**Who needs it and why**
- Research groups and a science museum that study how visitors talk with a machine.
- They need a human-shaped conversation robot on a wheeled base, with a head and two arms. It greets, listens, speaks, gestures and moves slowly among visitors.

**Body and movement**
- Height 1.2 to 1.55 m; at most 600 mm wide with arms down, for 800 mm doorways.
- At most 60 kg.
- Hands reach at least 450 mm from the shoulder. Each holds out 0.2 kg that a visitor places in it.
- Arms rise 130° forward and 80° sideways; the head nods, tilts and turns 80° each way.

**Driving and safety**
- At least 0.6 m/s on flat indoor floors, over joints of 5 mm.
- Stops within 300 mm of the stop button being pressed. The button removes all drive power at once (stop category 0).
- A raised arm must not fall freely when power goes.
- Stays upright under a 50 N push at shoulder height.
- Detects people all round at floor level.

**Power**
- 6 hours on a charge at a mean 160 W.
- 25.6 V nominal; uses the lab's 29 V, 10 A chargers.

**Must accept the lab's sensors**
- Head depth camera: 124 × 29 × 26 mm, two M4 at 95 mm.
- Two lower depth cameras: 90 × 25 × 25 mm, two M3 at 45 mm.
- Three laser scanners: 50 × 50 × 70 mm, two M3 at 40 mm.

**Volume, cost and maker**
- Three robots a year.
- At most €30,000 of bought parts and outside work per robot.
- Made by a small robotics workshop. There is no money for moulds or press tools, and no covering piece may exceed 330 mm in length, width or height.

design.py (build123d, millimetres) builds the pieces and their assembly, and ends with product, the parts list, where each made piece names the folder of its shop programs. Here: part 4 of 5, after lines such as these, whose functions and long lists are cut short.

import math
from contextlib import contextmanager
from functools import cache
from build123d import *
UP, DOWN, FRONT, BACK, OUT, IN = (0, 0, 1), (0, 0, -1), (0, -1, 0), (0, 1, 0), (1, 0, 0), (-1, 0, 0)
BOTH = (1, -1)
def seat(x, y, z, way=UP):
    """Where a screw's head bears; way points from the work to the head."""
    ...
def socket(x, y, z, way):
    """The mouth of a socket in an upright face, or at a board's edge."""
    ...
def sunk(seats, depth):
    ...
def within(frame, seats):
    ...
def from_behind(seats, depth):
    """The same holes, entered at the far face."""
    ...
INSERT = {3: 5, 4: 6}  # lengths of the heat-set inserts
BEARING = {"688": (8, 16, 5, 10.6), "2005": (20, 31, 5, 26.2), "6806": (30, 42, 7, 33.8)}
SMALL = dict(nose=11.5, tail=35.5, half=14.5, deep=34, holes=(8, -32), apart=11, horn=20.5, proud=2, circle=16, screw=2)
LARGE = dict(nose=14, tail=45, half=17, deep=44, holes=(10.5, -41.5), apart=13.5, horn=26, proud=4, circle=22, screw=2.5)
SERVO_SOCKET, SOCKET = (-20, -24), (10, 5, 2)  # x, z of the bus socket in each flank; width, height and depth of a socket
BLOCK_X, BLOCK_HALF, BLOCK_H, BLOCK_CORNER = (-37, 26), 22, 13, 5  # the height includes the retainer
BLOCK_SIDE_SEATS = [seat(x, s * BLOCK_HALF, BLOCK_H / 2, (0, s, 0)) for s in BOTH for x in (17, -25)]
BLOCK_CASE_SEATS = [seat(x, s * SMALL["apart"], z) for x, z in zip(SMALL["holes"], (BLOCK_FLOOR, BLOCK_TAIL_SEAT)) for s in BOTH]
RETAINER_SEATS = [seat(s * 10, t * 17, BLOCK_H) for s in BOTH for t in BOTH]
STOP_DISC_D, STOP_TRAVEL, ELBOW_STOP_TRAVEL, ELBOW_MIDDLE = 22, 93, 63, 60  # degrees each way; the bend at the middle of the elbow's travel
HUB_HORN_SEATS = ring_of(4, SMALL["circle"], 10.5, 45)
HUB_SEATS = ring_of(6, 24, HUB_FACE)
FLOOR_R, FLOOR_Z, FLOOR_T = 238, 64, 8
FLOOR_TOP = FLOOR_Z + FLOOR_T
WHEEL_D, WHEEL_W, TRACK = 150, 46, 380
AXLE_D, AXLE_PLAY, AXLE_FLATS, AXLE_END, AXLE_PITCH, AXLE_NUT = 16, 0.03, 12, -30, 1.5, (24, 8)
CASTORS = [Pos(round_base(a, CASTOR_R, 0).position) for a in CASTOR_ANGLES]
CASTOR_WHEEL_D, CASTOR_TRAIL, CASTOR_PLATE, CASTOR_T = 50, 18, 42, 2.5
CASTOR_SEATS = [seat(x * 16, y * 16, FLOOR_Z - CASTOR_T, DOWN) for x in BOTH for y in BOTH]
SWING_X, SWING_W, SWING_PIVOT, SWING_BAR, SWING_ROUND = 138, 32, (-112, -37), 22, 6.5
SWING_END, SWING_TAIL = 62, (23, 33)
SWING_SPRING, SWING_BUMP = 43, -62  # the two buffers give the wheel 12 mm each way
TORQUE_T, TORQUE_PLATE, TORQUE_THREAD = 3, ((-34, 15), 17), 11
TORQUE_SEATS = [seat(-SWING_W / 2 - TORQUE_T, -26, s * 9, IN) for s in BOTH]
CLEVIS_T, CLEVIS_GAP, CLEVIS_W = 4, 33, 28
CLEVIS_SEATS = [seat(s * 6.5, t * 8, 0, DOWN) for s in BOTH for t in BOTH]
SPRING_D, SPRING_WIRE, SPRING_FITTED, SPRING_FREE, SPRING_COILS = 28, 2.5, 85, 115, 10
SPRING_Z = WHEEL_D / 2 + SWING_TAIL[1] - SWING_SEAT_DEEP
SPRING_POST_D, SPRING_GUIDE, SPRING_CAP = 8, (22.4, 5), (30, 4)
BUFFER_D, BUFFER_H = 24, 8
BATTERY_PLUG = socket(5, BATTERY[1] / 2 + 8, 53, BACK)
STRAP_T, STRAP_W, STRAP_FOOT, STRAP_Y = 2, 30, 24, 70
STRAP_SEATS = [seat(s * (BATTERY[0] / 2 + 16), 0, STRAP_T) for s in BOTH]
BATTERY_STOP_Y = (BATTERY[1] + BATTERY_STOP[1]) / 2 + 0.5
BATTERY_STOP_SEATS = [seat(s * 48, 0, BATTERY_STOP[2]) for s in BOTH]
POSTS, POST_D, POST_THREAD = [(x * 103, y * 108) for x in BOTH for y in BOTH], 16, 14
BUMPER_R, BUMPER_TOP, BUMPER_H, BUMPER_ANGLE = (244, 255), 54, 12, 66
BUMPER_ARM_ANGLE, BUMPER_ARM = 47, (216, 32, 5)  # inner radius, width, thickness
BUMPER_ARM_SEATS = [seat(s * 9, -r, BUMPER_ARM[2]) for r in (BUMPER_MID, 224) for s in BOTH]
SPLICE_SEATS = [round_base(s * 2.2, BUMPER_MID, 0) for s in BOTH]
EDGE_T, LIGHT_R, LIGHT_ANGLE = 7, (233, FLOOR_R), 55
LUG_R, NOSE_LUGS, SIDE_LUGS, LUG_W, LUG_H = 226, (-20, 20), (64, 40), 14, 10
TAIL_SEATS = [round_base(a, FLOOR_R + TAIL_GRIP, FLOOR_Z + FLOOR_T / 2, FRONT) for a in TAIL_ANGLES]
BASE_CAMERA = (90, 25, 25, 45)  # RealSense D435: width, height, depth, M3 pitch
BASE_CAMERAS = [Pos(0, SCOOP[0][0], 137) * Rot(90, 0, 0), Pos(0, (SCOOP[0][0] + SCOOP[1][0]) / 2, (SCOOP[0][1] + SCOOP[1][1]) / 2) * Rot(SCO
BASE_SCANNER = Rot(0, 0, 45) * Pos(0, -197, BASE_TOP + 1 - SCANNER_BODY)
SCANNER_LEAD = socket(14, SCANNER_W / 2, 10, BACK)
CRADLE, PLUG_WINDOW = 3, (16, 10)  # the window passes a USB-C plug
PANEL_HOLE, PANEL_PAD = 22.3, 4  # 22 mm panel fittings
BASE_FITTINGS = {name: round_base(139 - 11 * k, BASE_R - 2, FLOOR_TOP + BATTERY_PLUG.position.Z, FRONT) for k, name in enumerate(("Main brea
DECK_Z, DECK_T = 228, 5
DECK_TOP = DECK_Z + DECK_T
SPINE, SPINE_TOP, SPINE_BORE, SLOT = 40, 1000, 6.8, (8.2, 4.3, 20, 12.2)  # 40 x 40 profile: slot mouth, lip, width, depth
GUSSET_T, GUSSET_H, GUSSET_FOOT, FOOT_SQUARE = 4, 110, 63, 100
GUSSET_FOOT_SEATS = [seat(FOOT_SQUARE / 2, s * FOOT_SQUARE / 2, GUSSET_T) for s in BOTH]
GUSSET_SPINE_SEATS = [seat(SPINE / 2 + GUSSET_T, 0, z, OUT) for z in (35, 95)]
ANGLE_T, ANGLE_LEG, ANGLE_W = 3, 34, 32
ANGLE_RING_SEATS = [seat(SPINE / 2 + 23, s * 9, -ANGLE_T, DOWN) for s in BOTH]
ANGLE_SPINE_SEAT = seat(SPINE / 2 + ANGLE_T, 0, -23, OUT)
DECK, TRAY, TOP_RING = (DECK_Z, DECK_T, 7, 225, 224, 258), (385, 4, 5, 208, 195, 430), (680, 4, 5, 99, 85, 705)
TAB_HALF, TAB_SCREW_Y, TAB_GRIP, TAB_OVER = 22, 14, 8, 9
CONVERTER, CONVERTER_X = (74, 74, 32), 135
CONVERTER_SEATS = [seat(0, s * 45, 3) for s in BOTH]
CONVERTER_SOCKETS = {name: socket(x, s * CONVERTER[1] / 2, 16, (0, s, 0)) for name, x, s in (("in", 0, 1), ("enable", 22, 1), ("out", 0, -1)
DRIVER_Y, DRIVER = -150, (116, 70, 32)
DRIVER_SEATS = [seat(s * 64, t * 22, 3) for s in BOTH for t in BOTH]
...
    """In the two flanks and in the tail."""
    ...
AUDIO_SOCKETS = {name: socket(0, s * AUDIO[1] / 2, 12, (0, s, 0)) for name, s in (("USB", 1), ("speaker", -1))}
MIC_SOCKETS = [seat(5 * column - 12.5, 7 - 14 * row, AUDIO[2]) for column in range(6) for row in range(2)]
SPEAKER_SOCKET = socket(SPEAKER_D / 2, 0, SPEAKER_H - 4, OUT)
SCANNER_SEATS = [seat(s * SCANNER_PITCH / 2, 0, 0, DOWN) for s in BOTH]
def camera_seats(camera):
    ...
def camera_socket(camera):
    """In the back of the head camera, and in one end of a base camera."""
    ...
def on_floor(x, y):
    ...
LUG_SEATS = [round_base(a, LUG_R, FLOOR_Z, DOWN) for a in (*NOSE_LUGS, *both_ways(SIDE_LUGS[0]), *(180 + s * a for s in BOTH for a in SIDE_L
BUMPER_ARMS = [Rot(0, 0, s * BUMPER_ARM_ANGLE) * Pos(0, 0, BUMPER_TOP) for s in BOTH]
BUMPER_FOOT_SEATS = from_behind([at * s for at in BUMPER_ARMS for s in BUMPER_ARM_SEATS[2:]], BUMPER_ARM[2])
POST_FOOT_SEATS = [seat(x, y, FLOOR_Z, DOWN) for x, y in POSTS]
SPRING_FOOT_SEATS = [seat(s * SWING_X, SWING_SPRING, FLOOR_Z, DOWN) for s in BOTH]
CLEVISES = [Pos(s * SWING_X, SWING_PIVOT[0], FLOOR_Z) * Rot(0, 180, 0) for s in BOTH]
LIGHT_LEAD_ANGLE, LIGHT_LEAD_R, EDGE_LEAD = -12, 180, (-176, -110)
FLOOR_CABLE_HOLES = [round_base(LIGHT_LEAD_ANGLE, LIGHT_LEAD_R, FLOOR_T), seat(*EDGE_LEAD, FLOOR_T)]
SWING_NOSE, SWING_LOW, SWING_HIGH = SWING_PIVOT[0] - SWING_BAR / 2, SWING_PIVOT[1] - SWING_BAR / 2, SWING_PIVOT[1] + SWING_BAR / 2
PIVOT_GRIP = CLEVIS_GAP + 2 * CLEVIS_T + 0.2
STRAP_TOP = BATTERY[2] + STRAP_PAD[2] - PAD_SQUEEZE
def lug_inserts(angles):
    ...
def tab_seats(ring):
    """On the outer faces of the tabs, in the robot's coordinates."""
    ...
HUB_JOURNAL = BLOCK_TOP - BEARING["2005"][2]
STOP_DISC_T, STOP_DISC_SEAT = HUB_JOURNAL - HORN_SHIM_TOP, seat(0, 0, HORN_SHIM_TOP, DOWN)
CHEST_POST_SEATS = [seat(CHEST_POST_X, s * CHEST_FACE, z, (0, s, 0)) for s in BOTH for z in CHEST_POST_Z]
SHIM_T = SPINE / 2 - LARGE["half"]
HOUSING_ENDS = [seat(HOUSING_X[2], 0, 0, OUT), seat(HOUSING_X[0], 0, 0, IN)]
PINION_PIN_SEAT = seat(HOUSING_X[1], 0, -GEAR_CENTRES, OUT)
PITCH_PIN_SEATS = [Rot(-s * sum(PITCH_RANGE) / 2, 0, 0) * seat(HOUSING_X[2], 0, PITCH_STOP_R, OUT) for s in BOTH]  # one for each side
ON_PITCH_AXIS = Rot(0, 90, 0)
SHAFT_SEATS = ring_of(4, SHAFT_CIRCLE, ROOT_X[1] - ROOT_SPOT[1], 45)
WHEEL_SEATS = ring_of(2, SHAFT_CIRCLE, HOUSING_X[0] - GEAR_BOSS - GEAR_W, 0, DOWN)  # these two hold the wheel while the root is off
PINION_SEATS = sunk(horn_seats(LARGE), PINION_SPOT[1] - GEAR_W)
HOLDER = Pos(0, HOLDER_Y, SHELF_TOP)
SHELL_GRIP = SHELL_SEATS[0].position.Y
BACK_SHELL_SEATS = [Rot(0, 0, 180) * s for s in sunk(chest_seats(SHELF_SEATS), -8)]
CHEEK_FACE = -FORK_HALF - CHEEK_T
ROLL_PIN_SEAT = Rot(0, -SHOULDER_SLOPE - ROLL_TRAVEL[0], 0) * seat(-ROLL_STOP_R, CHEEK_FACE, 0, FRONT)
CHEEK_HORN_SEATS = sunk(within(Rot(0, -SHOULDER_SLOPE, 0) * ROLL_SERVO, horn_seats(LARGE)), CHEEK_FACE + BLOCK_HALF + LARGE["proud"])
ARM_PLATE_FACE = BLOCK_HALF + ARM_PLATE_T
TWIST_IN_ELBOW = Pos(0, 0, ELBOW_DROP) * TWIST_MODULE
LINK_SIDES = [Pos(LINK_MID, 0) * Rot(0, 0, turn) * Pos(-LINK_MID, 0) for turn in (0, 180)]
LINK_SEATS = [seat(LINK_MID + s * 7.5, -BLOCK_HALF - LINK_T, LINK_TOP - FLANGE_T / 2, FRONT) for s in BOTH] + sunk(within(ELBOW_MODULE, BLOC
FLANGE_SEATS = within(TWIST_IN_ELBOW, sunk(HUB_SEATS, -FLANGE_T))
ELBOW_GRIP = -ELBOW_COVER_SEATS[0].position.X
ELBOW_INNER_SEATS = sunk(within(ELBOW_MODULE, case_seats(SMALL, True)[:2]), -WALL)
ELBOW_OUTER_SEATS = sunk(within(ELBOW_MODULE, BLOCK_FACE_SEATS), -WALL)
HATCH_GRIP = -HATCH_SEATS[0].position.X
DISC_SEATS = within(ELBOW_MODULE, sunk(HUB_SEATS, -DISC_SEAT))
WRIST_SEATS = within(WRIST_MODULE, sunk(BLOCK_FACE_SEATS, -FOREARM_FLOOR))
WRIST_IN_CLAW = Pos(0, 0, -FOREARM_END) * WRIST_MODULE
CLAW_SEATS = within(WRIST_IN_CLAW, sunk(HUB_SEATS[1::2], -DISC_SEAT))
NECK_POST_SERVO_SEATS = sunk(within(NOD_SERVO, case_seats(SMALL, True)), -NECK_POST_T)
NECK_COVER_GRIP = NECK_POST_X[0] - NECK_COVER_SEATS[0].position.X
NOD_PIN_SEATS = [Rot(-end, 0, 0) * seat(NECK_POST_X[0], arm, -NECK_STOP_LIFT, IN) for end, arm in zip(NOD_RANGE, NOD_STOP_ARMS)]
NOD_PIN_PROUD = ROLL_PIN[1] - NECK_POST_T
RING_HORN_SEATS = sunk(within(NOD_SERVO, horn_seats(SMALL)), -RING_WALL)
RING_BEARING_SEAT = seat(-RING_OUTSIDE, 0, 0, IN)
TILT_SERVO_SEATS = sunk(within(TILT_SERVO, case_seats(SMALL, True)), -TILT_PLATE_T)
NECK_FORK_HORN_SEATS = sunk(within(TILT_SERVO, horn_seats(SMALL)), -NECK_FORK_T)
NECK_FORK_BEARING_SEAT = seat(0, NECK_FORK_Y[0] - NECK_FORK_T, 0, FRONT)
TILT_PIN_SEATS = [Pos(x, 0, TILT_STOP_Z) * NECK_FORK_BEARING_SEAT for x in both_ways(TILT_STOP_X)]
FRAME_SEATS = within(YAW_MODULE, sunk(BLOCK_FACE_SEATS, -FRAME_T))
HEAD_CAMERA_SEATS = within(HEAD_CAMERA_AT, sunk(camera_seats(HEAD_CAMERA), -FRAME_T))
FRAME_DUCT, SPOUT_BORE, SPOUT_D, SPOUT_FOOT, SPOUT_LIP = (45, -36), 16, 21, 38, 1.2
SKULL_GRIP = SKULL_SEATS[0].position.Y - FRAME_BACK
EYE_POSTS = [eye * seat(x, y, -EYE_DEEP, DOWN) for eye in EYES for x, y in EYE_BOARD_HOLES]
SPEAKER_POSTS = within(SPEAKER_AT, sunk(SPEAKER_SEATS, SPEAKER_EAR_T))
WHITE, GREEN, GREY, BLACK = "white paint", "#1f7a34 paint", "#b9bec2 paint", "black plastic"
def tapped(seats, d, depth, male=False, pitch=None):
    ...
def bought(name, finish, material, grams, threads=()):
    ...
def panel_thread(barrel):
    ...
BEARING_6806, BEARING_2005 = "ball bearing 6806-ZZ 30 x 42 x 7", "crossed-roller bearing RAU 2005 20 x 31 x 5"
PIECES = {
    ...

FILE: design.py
    "Main breaker": bought("push-pull circuit breaker and isolator 22 mm, 32 V 50 A", BLACK, "PA6", 70, panel_thread(40)),
    "Key switch": bought("key switch 22 mm, 24 V 3 A", "chrome", "zinc", 40, panel_thread(30)),
    "Charge socket": bought("charge socket 22 mm, 3 pole, 29 V 10 A", BLACK, "PA6", 20, panel_thread(24)),
    "Panel nut": bought("panel nut M22 x 1", BLACK, "PA6", 2, tapped([seat(0, 0, 4)], 22, 4, pitch=1)),
    "Safety edge": bought("safety edge, tape switch 12 x 7, 24 V 0.1 A", "black rubber", "rubber", 60),
    "Cable liner": bought("nylon cable bush 14 x 12 x 24", "white plastic", "PA6", 1),
    "Grommet": bought("rubber grommet for a 16 mm hole in 8 mm plate", "black rubber", "rubber", 2),
    "Deck grommet": bought("oval rubber grommet 107 x 31 for 5 mm plate", "black rubber", "rubber", 4),
    "Ring grommet": bought("oval rubber grommet 73 x 31 for 4 mm plate", "black rubber", "rubber", 4),
    "Strap pad": bought("self-adhesive rubber strip 140 x 25 x 3", "black rubber", "rubber", 12),
    "Cable tie": bought("cable tie 4 x 100", BLACK, "PA6", 0.4),
    "Floor light": bought("side-bending LED strip, blue, constant current, 24 to 30 V, 4 W", "#3f6cff plastic", "silicone", 15),
    "Slot nut": bought("slot nut, slot 8, M6", "zinc steel", "steel", 8, tapped(ORIGIN, 6, 5)),
    "Standoff": bought("hexagon spacer M3 x 10, male-female", "brass", "brass", 2, tapped([seat(0, 0, STANDOFF_H)], 3, 8) + tapped(ORIGIN, 3, 5, True)),
    "Inner ring 6806": bought(BEARING_6806, "steel", "steel", 10),
    "Outer ring 6806": bought(BEARING_6806, "steel", "steel", 16),
    "Inner ring 2005": bought(BEARING_2005, "steel", "steel", 7),
    "Outer ring 2005": bought(BEARING_2005, "steel", "steel", 8),
    **{f"{ring} ring 688": {"bought": "BEARING 688"} for ring in ("Inner", "Outer")},
    **{f"Insert M{d}": {"bought": f"INSERT M{d}x{length}"} for d, length in INSERT.items()},
    "Nut M6": {"bought": "ISO7040 M6"},
    "Clip": {"bought": "DIN6799 6"},
}
SCREW_STANDARD = {"Cap": "ISO4762", "Button": "ISO7380", "Sunk": "ISO10642"}


# ================================================================ Putting it together

PLACES, BODIES, JOINS, ORDER = {}, {"frame": []}, [], []
JOINTS, DRIVES, COUPLES, STOPS, SPRINGS, TOOLS, TYRES = [], [], [], [], [], [], []
open_steps = [ORDER]


def toward(at, way):
    return tuple(round(v, 6) for v in (at * Pos(way)).position - at.position)


def point(at, place=(0, 0, 0)):
    return tuple(round(v, 3) for v in (at * Pos(place)).position)


def place(piece, at, body="frame"):
    PLACES.setdefault(piece, []).append(at)
    name = f"{piece}-{len(PLACES[piece])}"
    BODIES.setdefault(body, []).append(name)
    return name


def step(names, at, way=UP, travel=60):
    """Brings copies in from a way, which is given in the frame at."""
    open_steps[-1].append({"put": names, "from": toward(at, way), "travel": travel} if open_steps[-1] else {"put": names})


def put(piece, at=Location(), body="frame", way=UP, travel=60, **joined):
    name = place(piece, at, body)
    step([name], at, way, travel)
    JOINS.extend([name, other, kind] for kind, others in joined.items() for other in ([others] if isinstance(others, str) else others))
    return name


def put_unit(parts, way=UP, travel=60):
    """The parts of one bought unit, each as (piece, place, body)."""
    names = [place(*part) for part in parts]
    step(names, parts[0][1], way, travel)
    return names


def put_all(piece, seats, body="frame", travel=20):
    """Small parts, each along its own axis; those that come the same way share a step."""
    ways = {}
    for at in seats:
        ways.setdefault(toward(at, UP), []).append(place(piece, at, body))
    for way, names in ways.items():
        step(names, Location(), way, travel)
    return [name for names in ways.values() for name in names]


def screws(kind, d, length, seats, body="frame", at=Location()):
    # Screws of the chassis and the joints are set with medium threadlocker, which is listed as no join
    piece = f"{kind} screw M{d}x{length}"
    PIECES[piece] = {"bought": f"{SCREW_STANDARD[kind]} M{d}x{length}", "finish": "zinc steel" if kind == "Button" else "blackened steel"}
    return put_all(piece, within(at, seats), body, length + 8)


def inserts(d, seats, host, body="frame", at=Location()):
    # The knurled inserts are melted into the nylon
    JOINS.extend([name, host, "press"] for name in put_all(f"Insert M{d}", within(at, seats), body, 12))


def bearing_rings(size, at, inner_body, outer_body):
    return put_unit([(f"Inner ring {size}", at, inner_body), (f"Outer ring {size}", at, outer_body)], UP, 20)


def bearing(size, at, inner_body, outer_body, housing):
    inner, outer = bearing_rings(size, at, inner_body, outer_body)
    JOINS.append([outer, housing, "press"])
    return inner


@contextmanager
def built_aside(name):
    open_steps.append([])
    yield
    steps = open_steps.pop()
    ORDER.append({"group": name, "steps": steps})


def bring(group, at=Location(), way=UP, travel=80):
    step(["@" + group], at, way, travel)


def hinge(name, on, moves, at, axis, span=None):
    JOINTS.append({"name": name, "type": "hinge", "on": on, "moves": moves, "at": point(at), "axis": toward(at, axis), **({"range": list(span)} if span else {})})


def drive(joint, motor, rated, peak, speed, **more):
    """A servo's peak is its stall torque."""
    DRIVES.append({"joint": joint, "by": motor, "rated": rated, "peak": peak, "speed": speed, **more})


def module(name, case_at, case_body, hub_at, hub_body, speed, disc="Stop disc"):
    """Servo, bearing block, bearing and hub of one joint. The hub is pressed in on the bench, with the inner ring backed."""
    with built_aside(f"{name} hub"):
        at = case_at * Pos(0, 0, HUB_JOURNAL)
        inner, _ = put_unit([("Inner ring 2005", at, hub_body), ("Outer ring 2005", at, case_body)])
        put("Bearing retainer", case_at, case_body, UP, 20)
        put("Output hub", hub_at, hub_body, UP, 25, press=inner)
        put(disc, hub_at, hub_body, DOWN, 10)
        screws("Sunk", 3, 8, [STOP_DISC_SEAT], hub_body, hub_at)
    with built_aside(name):
        put("Bearing block", case_at, case_body)
        motor = put_unit([("Small servo", case_at, case_body), ("Small servo horn", hub_at, hub_body)], DOWN, 20)
        screws("Cap", 2.5, 6, BLOCK_CASE_SEATS[:2], case_body, case_at)
        screws("Cap", 2.5, 12, BLOCK_CASE_SEATS[2:], case_body, case_at)
        put("Horn shim", hub_at, hub_body, UP, 15)
        bring(f"{name} hub", case_at, UP, 20)
        screws("Sunk", 3, 8, RETAINER_SEATS, case_body, case_at)
        screws("Cap", 2, 12, HUB_HORN_SEATS, hub_body, hub_at)
    drive(name, motor, 1.35, 4.1, speed)


def slot_nuts(seats, grip):
    """Slid down the spine's slots, behind these screws."""
    nuts = [Location(Plane(s.position, x_dir=Vector(toward(s, UP)).cross(Vector(UP)), z_dir=toward(s, UP))) for s in sunk(seats, grip + SLOT[1])]
    for at in sorted(nuts, key=lambda nut: nut.position.Z):
        step([place("Slot nut", at)], Location(), UP, SPINE_TOP + 20 - at.position.Z)


def standing_board(piece, at, places):
    feet = [at * Pos(x, y, -STANDOFF_H) for x, y in places]
    put_all("Standoff", feet)
    put(piece, at)
    screws("Button", 3, 6, sunk(feet, -STANDOFF_H - BOARD_T))


def roll_stop(at, body, host):
    pin = put("Roll stop pin", at, body, UP, 20, press=host)
    return put("Roll stop rubber", at, body, DOWN, 20, glue=pin)


def scanner(at):
    put_unit([("Scanner", at), ("Scanner lid", at)], UP, 80)


def panel_fitting(piece, at):
    put(piece, at)
    put("Panel nut", at * Pos(0, 0, -PANEL_PAD - 4), way=DOWN, travel=38)


SIDES = {"left": 1, "right": -1}
HALF_TURN = Rot(0, 0, 180)
POWER_BOARD_AT = Pos(0, POWER_BOARD_Y, DECK_TOP + STANDOFF_H)
HUB_BOARD_AT = Pos(0, CHEST_FACE + STANDOFF_H, HUB_BOARD_Z) * HALF_TURN * Rot(90, 0, 0)
EYE_BOARDS = sunk(EYES, EYE_DEEP + BOARD_T)


def swing_to(y, z, face):
    """The swing arm's angle when its level face, at a height over the axle, meets a buffer's edge at (y, z)."""
    reach, rise = y - SWING_PIVOT[0], z - WHEEL_D / 2 - SWING_PIVOT[1]
    return round(math.degrees(math.atan2(rise, reach) - math.asin((face - SWING_PIVOT[1]) / math.hypot(reach, rise))), 2)


def build_chassis():
    put("Floor plate", Pos(0, 0, FLOOR_Z))
    put_all("Deck post", [on_floor(x, y) for x, y in POSTS])
    screws("Button", 6, 20, POST_FOOT_SEATS)
    for k, at in enumerate(CASTORS, 1):
        fork, wheel = f"castor fork {k}", f"castor wheel {k}"
        tyre = put_unit([("Castor plate", at), ("Castor fork", at, fork), ("Castor wheel", at, wheel)], DOWN)[2]
        screws("Button", 4, 10, CASTOR_SEATS, at=at)
        hinge(f"castor swivel {k}", "frame", fork, at * Pos(0, 0, FLOOR_Z - 6), UP)
        hinge(wheel, fork, wheel, at * Pos(0, CASTOR_TRAIL, CASTOR_WHEEL_D / 2), OUT)
        TYRES.append([wheel, tyre])
    for (side, s), hanger, spring_screw in zip(SIDES.items(), CLEVISES, SPRING_FOOT_SEATS):
        arm, wheel = f"{side} swing arm", f"{side} wheel"
        axle, foot = Pos(s * SWING_X, 0, WHEEL_D / 2), on_floor(s * SWING_X, SWING_SPRING)
        pivot, flipped = axle * Pos(0, *SWING_PIVOT), axle * Rot(0, 90 - 90 * s, 0)
        with built_aside(arm):
            lever = put("Swing arm", axle, arm)
            for turn in BOTH:
                put("Pivot bush", pivot * Rot(0, turn * 90, 0), arm, UP, 20, press=lever)
            motor = put_unit([("Wheel stator", flipped, arm), ("Wheel", flipped, wheel)], OUT)
            put("Torque plate", flipped, arm, IN, 25)
            screws("Cap", 5, 12, TORQUE_SEATS, arm, flipped)
            put_all("Axle nut", [flipped * seat(-SWING_W / 2 - TORQUE_T, 0, 0, IN)], arm)
            clevis = put("Clevis", hanger, way=DOWN)
            pin = pivot * Rot(0, s * 90, 0) * Pos(0, 0, -CLEVIS_GAP / 2 - CLEVIS_T)
            pin_name = put("Pivot pin", pin, way=DOWN, press=clevis)
            put("Clip", Location(Plane(point(pin, (0, 0, PIVOT_GRIP)), x_dir=UP, z_dir=(s, 0, 0))), way=IN, travel=25, snap=pin_name)
        buffers = [put("Buffer", at, glue="Floor plate-1") for at in (foot, seat(s * SWING_X, SWING_BUMP, FLOOR_Z, DOWN))]
        bring(arm, way=(s, 0, 0), travel=160)
        screws("Cap", 5, 12, sunk(CLEVIS_SEATS, -FLOOR_T), at=hanger)
        put("Spring post", foot)
        screws("Button", 5, 20, [spring_screw])
        low, high = (foot * Pos(0, 0, SPRING_Z + z - FLOOR_TOP) for z in (0, SPRING_FITTED))
        spring = put("Wheel spring", low, travel=100)
        put("Spring cap", high)
        screws("Button", 5, 20, [seat(0, 0, SPRING_CAP[1])], at=high)
        span = [swing_to(SWING_SPRING + BUFFER_D / 2, FLOOR_TOP + BUFFER_H, SWING_TAIL[0]), swing_to(SWING_BUMP + BUFFER_D / 2, FLOOR_Z - BUFFER_H, SWING_HIGH)]
        hinge(f"{side} suspension", "frame", arm, pivot, OUT, span)
        STOPS.extend({"joint": f"{side} suspension", "at": end, "between": [lever, stop]} for end, stop in zip(span, buffers))
        SPRINGS.append({"copy": spring, "from": [arm, point(low)], "to": ["frame", point(high)]})
        hinge(wheel, arm, wheel, axle * Pos(s * (TRACK / 2 - SWING_X), 0), OUT)
        # The hoop has no spring travel, so the controller keeps to 0.15 m/s in reverse, and wherever the scanners see anything within 1 m.
        drive(wheel, motor, 5, 12, 535, brake=True)
        TYRES.append([wheel, motor[1]])
    put("Battery", on_floor(0, 0), travel=150)
    with built_aside("rear strap"):
        strap = put("Battery strap", on_floor(0, STRAP_Y))
        put("Strap pad", on_floor(0, STRAP_Y) * Pos(0, 0, STRAP_TOP), way=DOWN, travel=140, glue=strap)
    bring("rear strap", travel=140)
    put("Battery strap", on_floor(0, -STRAP_Y), travel=140)
    for s in BOTH:
        screws("Cap", 5, 10, STRAP_SEATS, at=on_floor(0, s * STRAP_Y))
        put("Battery stop", on_floor(0, s * BATTERY_STOP_Y), way=(0, s, 0))
        screws("Cap", 4, 16, BATTERY_STOP_SEATS, at=on_floor(0, s * BATTERY_STOP_Y))
    for at in FLOOR_CABLE_HOLES:
        put("Grommet", Pos(0, 0, FLOOR_Z) * at, travel=20, snap="Floor plate-1")
    put("Floor light", Pos(0, 0, FLOOR_Z), way=DOWN, glue="Floor plate-1")


def build_bumper():
    top = Pos(0, 0, BUMPER_TOP)
    under = top * Pos(0, 0, -BUMPER_H)
    with built_aside("bumper"):
        put("Bumper splice", under)
        bars = [put("Bumper bar", top), put("Bumper bar", under * Rot(0, 180, 0), way=DOWN)]
        screws("Button", 4, 16, SPLICE_SEATS, at=top)
        for at in BUMPER_ARMS:
            arm = put("Bumper arm", at)
            screws("Button", 4, 12, BUMPER_ARM_SEATS[:2], at=at)
            put("Bumper spacer", at * Pos(0, 0, BUMPER_ARM[2]), glue=arm)
        put("Safety edge", top, way=FRONT, glue=bars)
        for s, bar in zip(BOTH, bars):
            tie = place("Cable tie", Rot(0, 0, s * (BUMPER_ANGLE - 2.5)) * top)
            open_steps[-1].append({"put": [tie], "in_place": "tied"})
            JOINS.append([tie, bar, "tie"])
    bring("bumper", way=DOWN)
    screws("Button", 4, 16, BUMPER_FOOT_SEATS)


def build_base_cover():
    def base_scanner(at):
        scanner(at * BASE_SCANNER)
        screws("Cap", 3, 8, sunk(SCANNER_SEATS, -CRADLE), at=at * BASE_SCANNER)

    with built_aside("front base cover"):
        nose = put("Base nose")
        inserts(4, lug_inserts(NOSE_LUGS), nose)
        for camera in BASE_CAMERAS:
            put_unit([("Base camera", camera), ("Base camera glass", camera)], UP, 45)
            screws("Cap", 3, 6, sunk(camera_seats(BASE_CAMERA), -CRADLE), at=camera)
        for s, piece in ((1, "Base scanner side"), (-1, "Base side")):
            inserts(4, lug_inserts([s * SIDE_LUGS[0]]), put(piece, way=(s, 0, 0), glue=nose))
        base_scanner(Location())
    bring("front base cover", way=FRONT, travel=260)
    with built_aside("rear scanner cover"):
        inserts(4, lug_inserts(SIDE_LUGS), put("Base scanner side", HALF_TURN), at=HALF_TURN)
        base_scanner(HALF_TURN)
    bring("rear scanner cover", way=BACK, travel=260)
    with built_aside("switch cover"):
        inserts(4, lug_inserts([-a for a in SIDE_LUGS]), put("Base switch side", HALF_TURN), at=HALF_TURN)
        for piece, fitting in BASE_FITTINGS.items():
            panel_fitting(piece, fitting)
    bring("switch cover", way=BACK, travel=260)
    screws("Button", 4, 12, LUG_SEATS)
    put("Base tail", HALF_TURN, way=FRONT, travel=130)
    screws("Button", 4, 16, TAIL_SEATS, at=HALF_TURN)


def on_tray(x, y):
    return Pos(x, y, TRAY[0] + TRAY[1])


def with_grommets(piece, z, grommet, y):
    plate = put(piece, Pos(0, 0, z))
    for s in BOTH:
        put(grommet, Pos(0, s * y, z), travel=20, snap=plate)


def build_column():
    deck = Pos(0, 0, DECK_TOP)
    with built_aside("column"):
        with_grommets("Deck", DECK_Z, "Deck grommet", DECK_DUCT_Y)
        put("Spine", deck)
        screws("Cap", 8, 20, [seat(0, 0, DECK_Z, DOWN)])
        for at in (deck, HALF_TURN * deck):
            slot_nuts(within(at, GUSSET_SPINE_SEATS), GUSSET_T)
            put("Gusset", at, way=OUT)
            screws("Button", 6, 14, GUSSET_SPINE_SEATS, at=at)
            screws("Cap", 6, 20, GUSSET_FOOT_SEATS, at=at)
            put_all("Nut M6", within(at, from_behind(GUSSET_FOOT_SEATS, GUSSET_T + DECK_T)))
    bring("column")
    screws("Cap", 6, 16, [seat(x, y, DECK_TOP) for x, y in POSTS])
    for s in BOTH:
        put("Converter", Pos(s * CONVERTER_X, 0, DECK_TOP))
        screws("Cap", 4, 8, CONVERTER_SEATS, at=Pos(s * CONVERTER_X, 0, DECK_TOP))
    put("Wheel driver", Pos(0, DRIVER_Y, DECK_TOP))
    screws("Cap", 4, 8, DRIVER_SEATS, at=Pos(0, DRIVER_Y, DECK_TOP))
    standing_board("Power board", POWER_BOARD_AT, POWER_BOARD_HOLES)
    for piece, ring, comb_z in zip(("Tray", "Top ring"), (TRAY, TOP_RING), COMB_Z):
        under = [Pos(0, 0, ring[0]), HALF_TURN * Pos(0, 0, ring[0])]
        slot_nuts([at * ANGLE_SPINE_SEAT for at in under], ANGLE_T)
        with built_aside(piece.lower()):
            with_grommets(piece, ring[0], "Ring grommet", DUCT_Y)
            for at in under:
                put("Ring angle", at, way=DOWN)
                screws("Button", 4, 8, ANGLE_RING_SEATS, at=at)
            if ring is TRAY:
                for unit, xy, seats, length in (("Computer", (0, COMPUTER_Y), COMPUTER_SEATS, 6), ("Fan", (0, FAN_Y), FAN_SEATS, 30), ("Safety relay", RELAY_AT, RELAY_SEATS, 6)):
                    put(unit, on_tray(*xy))
                    screws("Cap", 4, length, seats, at=on_tray(*xy))
        bring(piece.lower(), travel=SPINE_TOP + 50 - ring[0])
        screws("Button", 6, 14, [at * ANGLE_SPINE_SEAT for at in under])
        for at in (Pos(0, 0, comb_z), HALF_TURN * Pos(0, 0, comb_z)):
            slot_nuts([at * COMB_SEAT], COMB_FOOT)
            put("Cable comb", at, way=BACK, travel=20)
            screws("Button", 6, 14, [COMB_SEAT], at=at)


def build_skirt():
    for half, at, pieces in (("front", Location(), ("Skirt apron", "Skirt belly", "Skirt port left", "Skirt port right")),
                             ("rear", HALF_TURN, ("Skirt vent", "Skirt back", "Skirt flank a", "Skirt flank b"))):
        with built_aside(f"{half} skirt"):
            apron = put(pieces[0], at)
            belly = put(pieces[1], at, glue=apron)
            under_top = [belly]
            for k, s in enumerate(BOTH):
                flank = put(pieces[2 + k], at, way=(s, 0, 0), glue=[apron, belly])
                under_top.append(put("Skirt hip " + "ab"[k], at, way=(s, 0, 0), glue=[flank, belly]))
                if half == "front":
                    cup = put("Skirt fitting", FITTINGS[k], glue=flank)
                    put("Dome camera", FITTINGS[k], way=DOWN, travel=30, glue=cup)
            put("Skirt top", at, glue=under_top)
            if half == "rear":
                panel_fitting("Reset button", RESET_BUTTON)
        bring(f"{half} skirt", at, FRONT, 260)
    screws("Button", 4, 12, [s for ring in (DECK, TRAY, TOP_RING) for s in sunk(tab_seats(ring), -TAB_GRIP)])


def shoulder_frame(side):
    return Rot(0, 0, 90 - 90 * SIDES[side]) * SHOULDER


def facing(seats, way):
    return [at for at in seats if Vector(toward(at, UP)).dot(Vector(way)) > 0.9]


def build_chest():
    plates, motors, flank_screws = (Location(), HALF_TURN), {}, []
    slot_nuts([at * s for at in plates for s in CHEST_SPINE_SEATS], CHEST_T)
    put("Chest plate", way=FRONT)
    screws("Button", 6, 14, CHEST_SPINE_SEATS)
    for side, s in SIDES.items():
        at, pinion_body = shoulder_frame(side) * PITCH_SERVO, f"{side} pinion"
        with built_aside(f"{side} pinion"):
            pinion = put("Shoulder pinion", at, pinion_body)
            put("Needle bearing", at, pinion_body, UP, 15, press=pinion)
        with built_aside(f"{side} pitch servo"):
            motor = put_unit([("Pitch servo", at), ("Pitch servo horn", at, pinion_body)])
            bring(f"{side} pinion", at, UP, 20)
            screws("Cap", 2.5, 10, PINION_SEATS, pinion_body, at)
            for shift, way in ((0, FRONT), (2 * LARGE["half"] + SHIM_T, BACK)):
                put("Servo shim", at * Pos(0, shift), way=way, travel=10, glue=motor[0])
        bring(f"{side} pitch servo", way=BACK)
        seats = within(at, sunk(flank_seats(), -SHIM_T - CHEST_T))
        screws("Cap", 2.5, 10, facing(seats, FRONT))
        flank_screws += facing(seats, BACK)
        motors[side] = motor, pinion
    with built_aside("neck post"):
        post = put("Neck post", NECK)
        for end, at in zip(NOD_RANGE, within(NECK, sunk(NOD_PIN_SEATS, -NOD_PIN_PROUD))):
            rubber = put("Nod stop rubber", at, travel=20, glue=put("Nod stop pin", at, travel=20, press=post))
            STOPS.append({"joint": "neck pitch", "at": end, "between": ["Neck ring-1", rubber]})
    bring("neck post", way=BACK, travel=60)
    screws("Button", 4, 10, facing(CHEST_POST_SEATS, FRONT))
    put("Chest plate", HALF_TURN, way=FRONT)
    screws("Button", 6, 14, CHEST_SPINE_SEATS, at=HALF_TURN)
    screws("Button", 4, 10, facing(CHEST_POST_SEATS, BACK))
    screws("Cap", 2.5, 10, flank_screws)
    for side, s in SIDES.items():
        at, body = shoulder_frame(side), f"{side} shoulder"
        outboard, inboard = (at * end * Pos(0, 0, -BEARING["6806"][2]) for end in HOUSING_ENDS)
        with built_aside(f"{side} shoulder shaft"):
            inner, outer = bearing_rings("6806", outboard, body, "frame")
            shaft = put("Shoulder shaft", at * ON_PITCH_AXIS, body, UP, 35, press=inner)
        # A tube round the shaft's collar presses the first bearing home by its outer ring. The second is pressed by both rings at once, with collar and housing backed.
        with built_aside(f"{side} shoulder bearings"):
            housing = put("Shoulder housing", at)
            put("Pinion pin", at * PINION_PIN_SEAT, travel=20, press=housing)
            put("Pitch stop pin", at * PITCH_PIN_SEATS[s < 0] * Pos(0, 0, PITCH_PIN[1] - PITCH_PIN[2]), travel=15, press=housing)
            bring(f"{side} shoulder shaft", at, OUT, 35)
            JOINS.append([outer, housing, "press"])
            JOINS.append([bearing("6806", inboard, body, "frame", housing), shaft, "press"])
            put("Cable liner", at * ON_PITCH_AXIS, body, UP, 35, glue=shaft)
            wheel = put("Shoulder wheel", at * ON_PITCH_AXIS, body, DOWN, 20)
            screws("Cap", 3, 16, WHEEL_SEATS, body, at * ON_PITCH_AXIS)
        bring(f"{side} shoulder bearings", at, OUT)
        screws("Button", 4, 10, sunk(HOUSING_SIDE_SEATS, -CHEST_T), at=at)
        hinge(f"{side} shoulder pitch", "frame", body, at * Pos(sum(HOUSING_X[::2]) / 2, 0), (-s, 0, 0), PITCH_RANGE)
        hinge(f"{side} pinion", "frame", f"{side} pinion", at * PITCH_SERVO, (0, 0, -s))
        COUPLES.append({"follows": f"{side} pinion", "drive": f"{side} shoulder pitch", "ratio": -WHEEL_TEETH / PINION_TEETH, "between": [motors[side][1], wheel]})
        drive(f"{side} shoulder pitch", motors[side][0], 6, 18, 70)
    standing_board("Hub board", HUB_BOARD_AT, HUB_BOARD_HOLES)


HEAD = NECK * Rot(0, 0, HEAD_TURN)


def idler(bearing_seat, inner_body, outer_body, housing):
    """The sleeve is pressed in on the bench, inner ring backed, to suit the measured span from the horn; a tube then presses the bearing home by its outer ring."""
    at, group = NECK * bearing_seat, f"{outer_body} idler"
    with built_aside(group):
        inner, outer = bearing_rings("688", at * Pos(0, 0, -BEARING["688"][2]), inner_body, outer_body)
        put("Idler sleeve", at * Rot(180, 0, 0), inner_body, DOWN, 15, press=inner)
    bring(group, at, UP, 20)
    JOINS.append([outer, housing, "press"])


def idler_screw(bearing_seat, body):
    screws("Button", 4, 16, sunk([bearing_seat], -SLEEVE_HEAD), body, NECK)

def build_neck():
    nod = put_unit([("Small servo", NECK * NOD_SERVO), ("Small servo horn", NECK * NOD_SERVO, "neck ring")], UP, 30)
    screws("Button", 2.5, 12, NECK_POST_SERVO_SEATS, at=NECK)
    with built_aside("gimbal"):
        ring = put("Neck ring", NECK, "neck ring")
        idler(RING_BEARING_SEAT, "frame", "neck ring", ring)
    bring("gimbal", travel=40)
    screws("Cap", 2, 10, RING_HORN_SEATS, "neck ring", NECK)
    idler_screw(RING_BEARING_SEAT, "frame")
    with built_aside("neck roll servo"):
        put("Roll plate", NECK, "neck ring")
        tilt = put_unit([("Small servo", NECK * TILT_SERVO, "neck ring"), ("Small servo horn", NECK * TILT_SERVO, "neck fork")], UP, 20)
        screws("Button", 2.5, 8, TILT_SERVO_SEATS, "neck ring", NECK)
    bring("neck roll servo", way=BACK, travel=30)
    screws("Button", 3, 8, TILT_PLATE_SEATS, "neck ring", NECK)
    module("neck yaw", HEAD * YAW_MODULE, "head", NECK * YAW_MODULE, "neck fork", 120)
    with built_aside("neck fork"):
        fork = put("Neck fork", NECK, "neck fork")
        idler(NECK_FORK_BEARING_SEAT, "neck ring", "neck fork", fork)
        for end, at in zip(both_ways(TILT_TRAVEL), within(NECK, TILT_PIN_SEATS)):
            STOPS.append({"joint": "neck roll", "at": end, "between": [roll_stop(at, "neck fork", fork), ring]})
    with built_aside("head frame"):
        frame = put("Head frame", HEAD, "head")
        inserts(3, sunk(SKULL_SEATS, SKULL_GRIP), frame, "head", HEAD)
        put_unit([(piece, HEAD * HEAD_CAMERA_AT, "head") for piece in ("Head camera", "Head camera glass")], UP, 20)
        screws("Button", 4, 8, HEAD_CAMERA_SEATS, "head", HEAD)
        bring("neck yaw", travel=100)
        screws("Button", 3, 12, FRAME_SEATS, "head", HEAD)
        bring("neck fork", way=DOWN, travel=20)
        screws("Button", 3, 10, sunk(HUB_SEATS, -NECK_FORK_T), "neck fork", NECK * YAW_MODULE)
    bring("head frame")
    screws("Cap", 2, 8, NECK_FORK_HORN_SEATS, "neck fork", NECK)
    idler_screw(NECK_FORK_BEARING_SEAT, "neck ring")
    with built_aside("left neck cover"):
        cover = put("Neck cover left", NECK)
        inserts(3, sunk(NECK_COVER_SEATS, NECK_COVER_GRIP + NECK_POST_T), cover, at=NECK)
    bring("left neck cover", way=OUT, travel=70)
    put("Neck cover right", NECK, way=IN)
    screws("Cap", 3, 20, NECK_COVER_SEATS, at=NECK)
    # On its stops the head clears the neck and the torso; only when it is both turned and tilted does the controller end the upward nod at 38.
    hinge("neck pitch", "frame", "neck ring", NECK, IN, NOD_RANGE)
    hinge("neck roll", "neck ring", "neck fork", NECK, BACK, both_ways(TILT_TRAVEL))
    hinge("neck yaw", "neck fork", "head", NECK, UP, (-90 - HEAD_TURN, 90 - HEAD_TURN))
    drive("neck pitch", nod, 1.35, 4.1, 90)
    drive("neck roll", tilt, 1.35, 4.1, 90)


def build_head():
    with built_aside("face plate"):
        plate = put("Face plate", HEAD, "head")
        inserts(3, EYE_POSTS + SPEAKER_POSTS, plate, "head", HEAD)
        put("Speaker", HEAD * SPEAKER_AT, "head", UP, 20)
        screws("Button", 3, 6, SPEAKER_SEATS, "head", HEAD * SPEAKER_AT)
        for eye, board in zip(within(HEAD, EYES), within(HEAD, EYE_BOARDS)):
            iris = put("Iris", eye, "head", UP, 15, glue=plate)
            put("Pupil", eye, "head", UP, 15, glue=iris)
            put("Eye board", board, "head", DOWN, 15)
        screws("Button", 3, 6, sunk(EYE_POSTS, -BOARD_T), "head", HEAD)
    with built_aside("face"):
        shell = put("Face shell", HEAD, "head")
        inserts(3, sunk(FACE_SEATS, FRAME_T), shell, "head", HEAD)
        bring("face plate", HEAD, FRONT)
        JOINS.append([plate, shell, "glue"])
    bring("face", HEAD, FRONT, 120)
    screws("Cap", 3, 8, FACE_SEATS, "head", HEAD)
    put("Rear shell", HEAD, "head", BACK, 120)
    screws("Cap", 3, 12, SKULL_SEATS, "head", HEAD)


def arm_frames(side):
    s, (lift, twist, bend, turn) = SIDES[side], POSE[side]
    shoulder = shoulder_frame(side)
    upper = shoulder * Rot(0, -SHOULDER_SLOPE - lift, 0)
    elbow = upper * Pos(0, 0, -ELBOW_DROP) * Rot(0, 0, -s * twist)
    forearm = elbow * Rot(-s * bend, 0, 0)
    return shoulder, upper, elbow, forearm, forearm * Pos(0, 0, FOREARM_END) * Rot(0, 0, turn)


def arm_bodies(side):
    return [f"{side} {link}" for link in ("shoulder", "upper arm", "elbow housing", "forearm", "hand")]


def build_arm(side):
    s, (lift, twist, bend, turn) = SIDES[side], POSE[side]
    at_shoulder, at_upper, at_elbow, at_forearm, at_hand = arm_frames(side)
    shoulder, upper, elbow, forearm, hand = arm_bodies(side)
    at_horn, far_side = at_shoulder * Rot(0, -SHOULDER_SLOPE, 0) * ROLL_SERVO, Pos(0, 2 * BLOCK_HALF + ARM_PLATE_T)
    module(f"{side} wrist", at_forearm * WRIST_MODULE, forearm, at_hand * WRIST_IN_CLAW, hand, 150)
    module(f"{side} elbow", at_elbow * ELBOW_MODULE, elbow, at_forearm * ELBOW_MODULE * Rot(0, 0, s * ELBOW_MIDDLE), forearm, 120, "Elbow stop disc")
    module(f"{side} twist", at_upper * TWIST_MODULE, upper, at_elbow * TWIST_IN_ELBOW, elbow, 120)

    with built_aside(forearm):
        tube = put("Forearm", at_forearm, forearm)
        inserts(3, sunk(HATCH_SEATS, HATCH_GRIP), tube, forearm, at_forearm)
        open_steps[-1].append({"put": [f"@{side} wrist"], "path": [toward(at_forearm, (0, 0, 95)), toward(at_forearm, (-90, 0, 0))]})
        screws("Button", 3, 12, WRIST_SEATS, forearm, at_forearm)
        claw = put("Claw", at_hand, hand, DOWN, 20)
        screws("Cap", 3, 12, CLAW_SEATS, hand, at_hand)
        put("Hatch", at_forearm, forearm, IN)
        screws("Cap", 3, 16, HATCH_SEATS, forearm, at_forearm)

    with built_aside(f"{side} elbow cover"):
        cover = put("Elbow outer", at_elbow, elbow)
        inserts(3, sunk(ELBOW_COVER_SEATS, ELBOW_GRIP), cover, elbow, at_elbow)

    with built_aside(f"{side} idler plate"):
        put("Idler plate", at_upper * far_side, upper)
        stud = put("Idler stud", at_upper * seat(0, ARM_PLATE_FACE, 0, BACK), upper, UP, 15)
        screws("Button", 4, 10, [seat(0, BLOCK_HALF, 0, FRONT)], upper, at_upper)

    with built_aside(f"{side} arm"):
        put("Twist flange", at_elbow, elbow)
        bring(f"{side} twist", at_upper, UP, 20)
        screws("Button", 3, 10, FLANGE_SEATS, elbow, at_elbow)
        for at in within(at_elbow, LINK_SIDES):
            put("Elbow link", at, elbow, FRONT, 20)
            screws("Sunk", 3, 8, LINK_SEATS[:2], elbow, at)
        bring(f"{side} elbow", at_elbow, OUT)
        screws("Sunk", 3, 8, [at * s for at in LINK_SIDES for s in LINK_SEATS[2:]], elbow, at_elbow)
        plate = put("Horn plate", at_upper, upper, FRONT, 20)
        motor = put_unit([("Roll servo", at_upper * ROLL_SERVO, upper), ("Roll servo horn", at_horn, shoulder)], DOWN)
        bring(f"{side} idler plate", at_upper, BACK, 20)
        screws("Cap", 2.5, 8, sunk(case_seats(LARGE) + case_seats(LARGE, True), -ARM_PLATE_T), upper, at_upper * ROLL_SERVO)
        screws("Button", 3, 8, sunk(BLOCK_SIDE_SEATS, -ARM_PLATE_T), upper, at_upper * TWIST_MODULE)
        put("Arm cover a", at_upper, upper, FRONT)
        put("Arm cover b", at_upper, upper, BACK)
        screws("Button", 2.5, 6, ARM_COVER_SEATS + within(HALF_TURN, ARM_COVER_SEATS), upper, at_upper)
        bring(f"{side} elbow cover", at_elbow, OUT)
        screws("Button", 3, 12, ELBOW_OUTER_SEATS, elbow, at_elbow)
        put("Elbow inner", at_elbow, elbow, IN)
        screws("Cap", 3, 16, ELBOW_COVER_SEATS, elbow, at_elbow)
        screws("Button", 2.5, 6, ELBOW_INNER_SEATS, elbow, at_elbow)
        bring(forearm, at_forearm, OUT, 30)
        screws("Cap", 3, 12, DISC_SEATS, forearm, at_forearm)

    ORDER.append({"put": [place(f"Yoke {side}", Location())], "path": [toward(at_shoulder, (12, 0, 0)), (s * 100, 0, 0)]})
    screws("Button", 3, 8, YOKE_SEATS, at=at_shoulder)
    put("Shoulder root", at_shoulder, shoulder, OUT, 20)
    screws("Cap", 3, 35, SHAFT_SEATS, shoulder, at_shoulder * ON_PITCH_AXIS)
    put("Cable guide", at_shoulder, shoulder, OUT, 20)
    screws("Button", 3, 8, GUIDE_SEATS, shoulder, at_shoulder)
    flipped = Rot(180, 0, 0)
    with built_aside(f"{side} idler cheek"):
        cheek_name = put("Idler cheek", at_shoulder * Pos(0, 2 * FORK_HALF + CHEEK_T), shoulder)
        JOINS.append([stud, bearing("688", at_shoulder * seat(0, FORK_HALF, 0, BACK), upper, shoulder, cheek_name), "press"])
        roll_stop(at_shoulder * from_behind([ROLL_PIN_SEAT], -2 * CHEEK_FACE)[0], shoulder, cheek_name)
    with built_aside(f"{side} horn cheek"):
        rubber = roll_stop(at_shoulder * ROLL_PIN_SEAT, shoulder, put("Horn cheek", at_shoulder, shoulder))
    bring(f"{side} idler cheek", at_shoulder, BACK, 20)
    screws("Button", 4, 12, CHEEK_SEATS, shoulder, at_shoulder * flipped)
    bring(f"{side} arm", at_shoulder, FRONT, 30)
    put("Horn spacer", at_horn, shoulder, UP, 20)
    bring(f"{side} horn cheek", at_shoulder, FRONT, 20)
    screws("Button", 4, 12, CHEEK_SEATS, shoulder, at_shoulder)
    screws("Cap", 2.5, 16, CHEEK_HORN_SEATS, shoulder, at_shoulder)
    for piece, way, at in (("Shoulder cover a", FRONT, at_shoulder), ("Shoulder cover b", BACK, at_shoulder * flipped)):
        put(piece, at_shoulder, shoulder, way)
        screws("Cap", 3, 16, COVER_SEATS[:2], shoulder, at)
        screws("Cap", 3, 8, COVER_SEATS[2:], shoulder, at)

    # With the arm hanging, the controller narrows roll and twist to keep the claw off the skirt; the ranges here are the joints' own
    hinge(f"{side} shoulder roll", shoulder, upper, at_shoulder, FRONT, (ROLL_TRAVEL[0] - lift, 90 - lift))
    STOPS.append({"joint": f"{side} shoulder roll", "at": ROLL_TRAVEL[0] - lift, "between": [plate, rubber]})
    hinge(f"{side} twist", upper, elbow, at_upper * TWIST_MODULE, (0, 0, s), (-90 - twist, 90 - twist))
    hinge(f"{side} elbow", elbow, forearm, at_elbow * Pos(BARREL_HALF, 0), (-s, 0, 0), (-bend, 2 * ELBOW_MIDDLE - bend))
    hinge(f"{side} wrist", forearm, hand, at_hand, UP, (-90 - turn, 90 - turn))
    drive(f"{side} shoulder roll", motor, 3.5, 10.6, 70)
    TOOLS.append({"on": claw, "at": point(at_hand, CLAW_GRIP), "payload_kg": 0.2})


def build_vest():
    with built_aside("chest scanner"):
        put("Scanner shelf")
        put("Scanner holder", HOLDER)
        scanner(HOLDER * Pos(0, 0, HOLDER_FLOOR))
        screws("Cap", 3, 14, sunk(SCANNER_SEATS, -SHELF_T), at=HOLDER)
    bring("chest scanner", way=FRONT)
    screws("Button", 3, 6, SHELF_SEATS)
    with built_aside("bib"):
        bib = put("Bib")
        inserts(3, sunk(SHELL_SEATS, SHELL_GRIP) + within(AUDIO_AT, sunk(AUDIO_SEATS, 2)), bib)
        put("Audio interface", AUDIO_AT)
        screws("Button", 3, 6, AUDIO_SEATS, at=AUDIO_AT)
        for at in MIC_SEATS:
            put("Microphone", at, way=DOWN, travel=12, glue=bib)
    bring("bib", way=FRONT, travel=130)
    screws("Cap", 3, 8, BIB_SEATS)
    with built_aside("back shell"):
        put("Back shell")
        panel_fitting("Stop button", STOP_BUTTON)
        panel_fitting("Release button", RELEASE_BUTTON)
    bring("back shell", way=BACK, travel=130)
    screws("Cap", 3, 16, SHELL_SEATS)
    screws("Cap", 3, 12, BACK_SHELL_SEATS)


def copies(piece, shape):
    return [at * shape for at in PLACES[piece]]


# ================================================================ Cables

# Each lead ends in a keyed plug, and is threaded as its limb is built, before the covers close; plugs, the release's in-line fuse and threading are not drawn
CABLES = []
BEND = 3.4  # radius, in diameters
# Diameter, cores and colour of each kind; of the flat servo cable, its thickness
HEAVY, DRIVE, POWER = (9, 2, "red rubber"), (7, 2, "red rubber"), (5, 2, "red rubber")  # silicone, 4, 2.5 and 1 mm2
TRUNK = (9, 3, "red rubber")  # as HEAVY, with a core of 0.5 mm2 between the two, for the brake release
MOTOR = (7, 14, "black rubber")  # three phases of 1 mm2, Hall sensors, encoder and brake
CHARGE, SIGNAL, CONTROL = (5, 3, "red rubber"), (4, 6, "grey rubber"), (4, 2, "grey rubber")
PAIR, USB, DATA = (3, 2, "black rubber"), (4, 8, "black rubber"), (4, 8, "#2b59a8 rubber")
BUS, SCREENED = (2, 4, "black rubber"), (1.5, 2, "grey rubber")


def on(body, at, *places):
    """Corners of a cable's way, given in the frame at."""
    return [(body, (at * Pos(p)).position) for p in places]


def fixed(*places):
    return on("frame", Location(), *places)


def leaves(at, run, body="frame", deep=SOCKET[2]):
    """From the floor of a socket straight out to the first corner."""
    return on(body, at, (0, 0, -deep), (0, 0, run))


def enters(at, run, body="frame", deep=SOCKET[2]):
    return leaves(at, run, body, deep)[::-1]


def ends(at, body="frame"):
    return leaves(at, 0, body)[:1]


def cable(kind, *stretches):
    """Straight runs between corners, each corner rounded."""
    d, cores, finish = kind
    corners = [corner for stretch in stretches for corner in stretch]
    runs = [b[1] - a[1] for a, b in zip(corners, corners[1:])]
    backs = [0, *(BEND * d * math.tan(math.radians(a.get_angle(b)) / 2) for a, b in zip(runs, runs[1:])), 0]
    through = []
    for k, run in enumerate(runs):
        way, both = run.normalized(), backs[k] + backs[k + 1]
        stations = [(k, backs[k]), (k + 1, -backs[k + 1])] if run.length > both + 1 else [(k, run.length * backs[k] / both)]
        through += [[corners[n][0], [round(v, 2) for v in corners[n][1] + way * along], [round(v, 3) for v in way]] for n, along in stations]
    CABLES.append({"d": d, "cores": cores, "finish": finish, "through": through})


PORTS = {name: on_tray(0, COMPUTER_Y) * at for name, at in COMPUTER_SOCKETS.items()}
PORT_RUN = 50  # room for a plug and a bend
HUB_PORTS = {name: HUB_BOARD_AT * at for name, at in HUB_PLUGS.items()}
DRIVER_PORTS = {name: Pos(0, DRIVER_Y, DECK_TOP) * at for name, at in DRIVER_SOCKETS.items()}
BOARD_PORTS = {name: POWER_BOARD_AT * at for name, at in POWER_PLUGS.items()}
SERVO_RAIL, COMPUTER_RAIL = ({name: Pos(s * CONVERTER_X, 0, DECK_TOP) * at for name, at in CONVERTER_SOCKETS.items()} for s in BOTH)


def down_from(name, x):
    """From a port in a loop to the tray's front way, and through it."""
    port = PORTS[name].position
    return leaves(PORTS[name], PORT_RUN) + fixed((port.X, port.Y + PORT_RUN, 470), (x, -DUCT_Y, 470), (x, -DUCT_Y, 365))


def up_from(name, x):
    """From a port through the top ring and the waist."""
    port = PORTS[name].position
    return leaves(PORTS[name], PORT_RUN + 12) + fixed((port.X, port.Y + PORT_RUN + 12, 490), (x, -DUCT_Y, 525), (x, -DUCT_Y, 800), (x, -35, 870))


def lay_supply():
    high, aside = BOARD_PORTS["battery"].position.Z, CONVERTER_X - POWER_BOARD[0] / 2
    breaker, key, charge = BASE_FITTINGS.values()
    live = Location(Plane(point(breaker, (0, 0, -28)), z_dir=Vector(UP).cross(Vector(toward(breaker, UP)))))  # the terminal in its side

    def to_board(name, x, y, low):
        """Up through the deck's rear way."""
        return fixed((x, y, low), (x, y, high)) + enters(BOARD_PORTS[name], 14)

    # The battery's lead lies in a slack bow behind the hatch; unplugged, it swings out of the battery's way. All other leads stay above or beside that way.
    cable(HEAVY, leaves(on_floor(0, 0) * BATTERY_PLUG, 64.5, deep=0), fixed((58, 216, 84)), enters(live, 50, deep=-11))
    cable(TRUNK, leaves(breaker, -73, deep=40), fixed((82, 122, 200), (-16, 70, 190), (-16, 70, high)), ends(BOARD_PORTS["battery"]))
    cable(PAIR, leaves(key, -90, deep=30), fixed((120, 93, 213), (0, 104, 213)), fixed((-25, 79, 213), (-25, 79, high)), enters(BOARD_PORTS["key"], 13))
    cable(CHARGE, leaves(charge, -92, deep=24), fixed((134, 68, 207), (18, 74, 207)), enters(BOARD_PORTS["charge"], 21))
    cable(DRIVE, leaves(DRIVER_PORTS["supply"], 26), fixed((84, 30, 251)), enters(BOARD_PORTS["wheels"], 29))
    cable(PAIR, on("frame", Rot(0, 0, LIGHT_LEAD_ANGLE), (0, -LIGHT_R[0], FLOOR_Z - 2), (0, -LIGHT_LEAD_R, FLOOR_Z - 12), (0, -LIGHT_LEAD_R, 95)),
          fixed((-50, -146, 108), (-50, -146, 214), (-30, 30, 214)), to_board("light", -27, 69, 214))
    for side, s in SIDES.items():
        x = DRIVER_PORTS[side].position.X
        cable(MOTOR, on(f"{side} swing arm", Pos(s * SWING_X, 0, WHEEL_D / 2), (s * AXLE_END, 0, 0), (s * (85 - SWING_X), 0, 0)),
              fixed((s * 85, 0, 197), (x, -DECK_DUCT_Y, 197)), enters(DRIVER_PORTS[side], -DECK_DUCT_Y - DRIVER_PORTS[side].position.Y))
    edge = -BUMPER_R[1] - EDGE_T / 2
    cable(PAIR, on("frame", BUMPER_ARMS[1], (0, edge, -BUMPER_H), (0, edge, -BUMPER_H - 10), (0, -230, -BUMPER_H - 10)),
          fixed((*EDGE_LEAD, 36), (*EDGE_LEAD, 110), (-125, -75, 150), (-100, -75, 205), (-26, -86, 205)), enters(DRIVER_PORTS["edge"], 29))
    cable(DRIVE, leaves(BOARD_PORTS["servos"], aside), ends(SERVO_RAIL["in"]))
    cable(POWER, leaves(BOARD_PORTS["computer"], aside), ends(COMPUTER_RAIL["in"]))
    cable(HEAVY, leaves(SERVO_RAIL["out"], 33), fixed((CONVERTER_X, -70, 320), (70, 25, 322), (23, DUCT_Y, 350), (23, DUCT_Y, 840)), enters(HUB_PORTS["supply"], 12))
    cable(POWER, down_from("supply", -14), fixed((-CONVERTER_X, -62, 310)), enters(COMPUTER_RAIL["out"], 25))


def lay_stop_circuit():
    relay = {name: on_tray(*RELAY_AT) * at for name, at in RELAY_SOCKETS.items()}

    def below(name, x, y):
        """Down through the tray's air hole."""
        return leaves(relay[name], 30) + fixed((x, y, 443), (x, y, 345))

    cable(SIGNAL, fixed((0, 52, STOP_BUTTON.position.Z - 11), (0, 52, 900), (0, DUCT_Y, 850), (0, DUCT_Y, 520)), enters(relay["stop"], 55))
    cable(PAIR, leaves(RESET_BUTTON, -50, deep=30), enters(relay["reset"], 65))
    cable(SIGNAL, below("board", -130, 62), fixed((110, 185, 300)), enters(BOARD_PORTS["stop"], 30))
    cable(PAIR, below("driver", -120, 35), fixed((-85, -160, 300)), enters(DRIVER_PORTS["stop"], 27))
    cable(PAIR, below("converter", -110, 62), fixed((157, 75, 300)), enters(SERVO_RAIL["enable"], 38))
    cable(PAIR, leaves(PORTS["stop"], 80), fixed((-50, 70, 445)), enters(relay["computer"], 35))
    cable(CONTROL, leaves(relay["hub"], 45), fixed((12, DUCT_Y + 12, 490), (12, DUCT_Y, 530), (12, DUCT_Y, 835)), enters(HUB_PORTS["stop"], 16))
    x, y, z = point(RELEASE_BUTTON, (0, 0, -20))
    cable(CONTROL, fixed((x, y, z - 11), (x, y, 915), (-23, DUCT_Y, 875), (-23, DUCT_Y, 365), (-23, 110, 345), (-105, 134, 300)), enters(BOARD_PORTS["release"], 25))
    cable(CONTROL, leaves(BOARD_PORTS["brakes"], 18), fixed((-85, 60, 251)), enters(DRIVER_PORTS["release"], 27))


def lay_computer_cables():
    def to_base(name, x, low):
        """Through tray and deck."""
        return down_from(name, x) + fixed((x, -DECK_DUCT_Y, 315), (x, -DECK_DUCT_Y, low))

    cable(PAIR, leaves(PORTS["fan"], 60), fixed((66, 60, 405)), enters(socket(FAN / 2, FAN_Y, TRAY[0] + FAN_H / 2, OUT), 26, deep=0))
    cable(DATA, to_base("front scanner", 22, 206), fixed((98, -DECK_DUCT_Y, 206)), enters(BASE_SCANNER * SCANNER_LEAD, 47, deep=0))
    cable(DATA, to_base("rear scanner", -6, 206), fixed((-98, DECK_DUCT_Y, 206)), enters(HALF_TURN * BASE_SCANNER * SCANNER_LEAD, 47, deep=0))
    cable(DATA, down_from("CAN", -22), fixed((-85, -140, 300)), enters(DRIVER_PORTS["CAN"], 27))
    upper, lower = (at * camera_socket(BASE_CAMERA) for at in BASE_CAMERAS)
    cable(USB, to_base("upper camera", 6, 200), fixed((40, -145, 200), (60, -145, 150)), enters(upper, 40))
    cable(USB, to_base("lower camera", 14, 194), fixed((53, -144, 194), (85, -150, 110)), enters(lower, 40))
    for side, at in zip(SIDES, from_behind(FITTINGS, FITTING_DEEP + 4)):
        cable(USB, leaves(PORTS[side], PORT_RUN), enters(at, 20, deep=0))
    cable(DATA, leaves(PORTS["RS-485"], 80), fixed((-12, DUCT_Y, 520), (-12, DUCT_Y, 850)), enters(HUB_PORTS["RS-485"], 16))
    audio = {name: AUDIO_AT * at for name, at in AUDIO_SOCKETS.items()}
    cable(USB, up_from("audio", -12), fixed((-12, -35, 897)), enters(audio["USB"], 30))
    for k, mic in enumerate(sorted(from_behind(MIC_SEATS, 1.5 + MIC_H), key=lambda at: (round(at.position.X), at.position.Z))):
        cable(SCREENED, leaves(AUDIO_AT * MIC_SOCKETS[k], 10 + k), fixed((0.8 * mic.position.X, -56, mic.position.Z - 20)), enters(mic, 7, deep=0))
    lead = HOLDER * Pos(0, 0, HOLDER_FLOOR) * SCANNER_LEAD
    cable(DATA, up_from("chest scanner", 12), fixed((12, -35, 990), (42, -30, 1020), (42, -29, lead.position.Z)), enters(lead, 14, deep=0))
    # Each lead to the head hangs free beside the gimbal, in a braided sleeve and a loop long enough to reach round the fork's front leg at full turn.
    cable(USB, up_from("head camera", 0), fixed((0, -37, 1000), (48, -39, 1035), (48, -36, 1092), (42, -12, 1122), (12, 0, 1126)),
          on("frame", NECK, (12, -16, -70), (12, -17, -46), (34, -20, -33), (36, -12, -12)),
          on("neck fork", NECK, (39, 42, 18), (66, 42, 22), (58, -8, 6), (*FRAME_DUCT, 4)),
          on("head", HEAD, (*FRAME_DUCT, 30), (*FRAME_DUCT, 80), (0, -20, 87)), enters(HEAD * HEAD_CAMERA_AT * camera_socket(HEAD_CAMERA), 31, "head"))
    cable(PAIR, leaves(audio["speaker"], 20), fixed((53, -42, 1030), (53, -38, 1095), (44, -13, 1127), (7, -1, 1131)),
          on("frame", NECK, (7, -16, -70), (7, -18, -50), (32, -25, -36), (36, -19, -14)),
          on("neck fork", NECK, (50, 38, 4), (69, 34, 6), (54, -20, -2), (36, -46, 0)), enters(HEAD * SPEAKER_AT * SPEAKER_SOCKET, 22, "head"))


def lay_neck_cables():
    nod, tilt, yaw = (within(at, bus_sockets(SMALL)) for at in (NECK * NOD_SERVO, NECK * TILT_SERVO, HEAD * YAW_MODULE))
    left_eye, right_eye = (within(HEAD * board, EYE_PLUGS) for board in EYE_BOARDS)
    duct = -FRAME_DUCT[0], FRAME_DUCT[1]
    cable(BUS, leaves(HUB_PORTS["neck pitch"], 10), fixed((-3, 38, 1000), (-3, 30, 1100), (-3, 29, 1148)), enters(nod[2], 24))
    cable(BUS, leaves(HUB_PORTS["neck roll"], 10), fixed((3, 38, 1000), (3, 34, 1040), (16, 29, 1120)),
          on("frame", NECK, (16, 14, -66), (22, 18, -54), (34, 18, -45), (34, 0, -4)), on("neck ring", NECK, (34, 25, 16)), enters(tilt[1], 10, "neck ring"))
    cable(BUS, leaves(tilt[0], 20, "neck ring"), on("neck fork", NECK, (-30, 74, 24), (-50, 66, 8), (-58, 14, -4), (-54, -18, -6), (*duct, 4)),
          on("head", HEAD, (*duct, 30), (*duct, 94)), enters(yaw[0], 30, "head"))
    cable(PAIR, leaves(yaw[1], 34, "head"), on("head", HEAD, (50, -10, 66)), enters(left_eye[0], 30, "head", 0))
    cable(PAIR, leaves(left_eye[1], 18, "head", 0), enters(right_eye[0], 18, "head", 0))
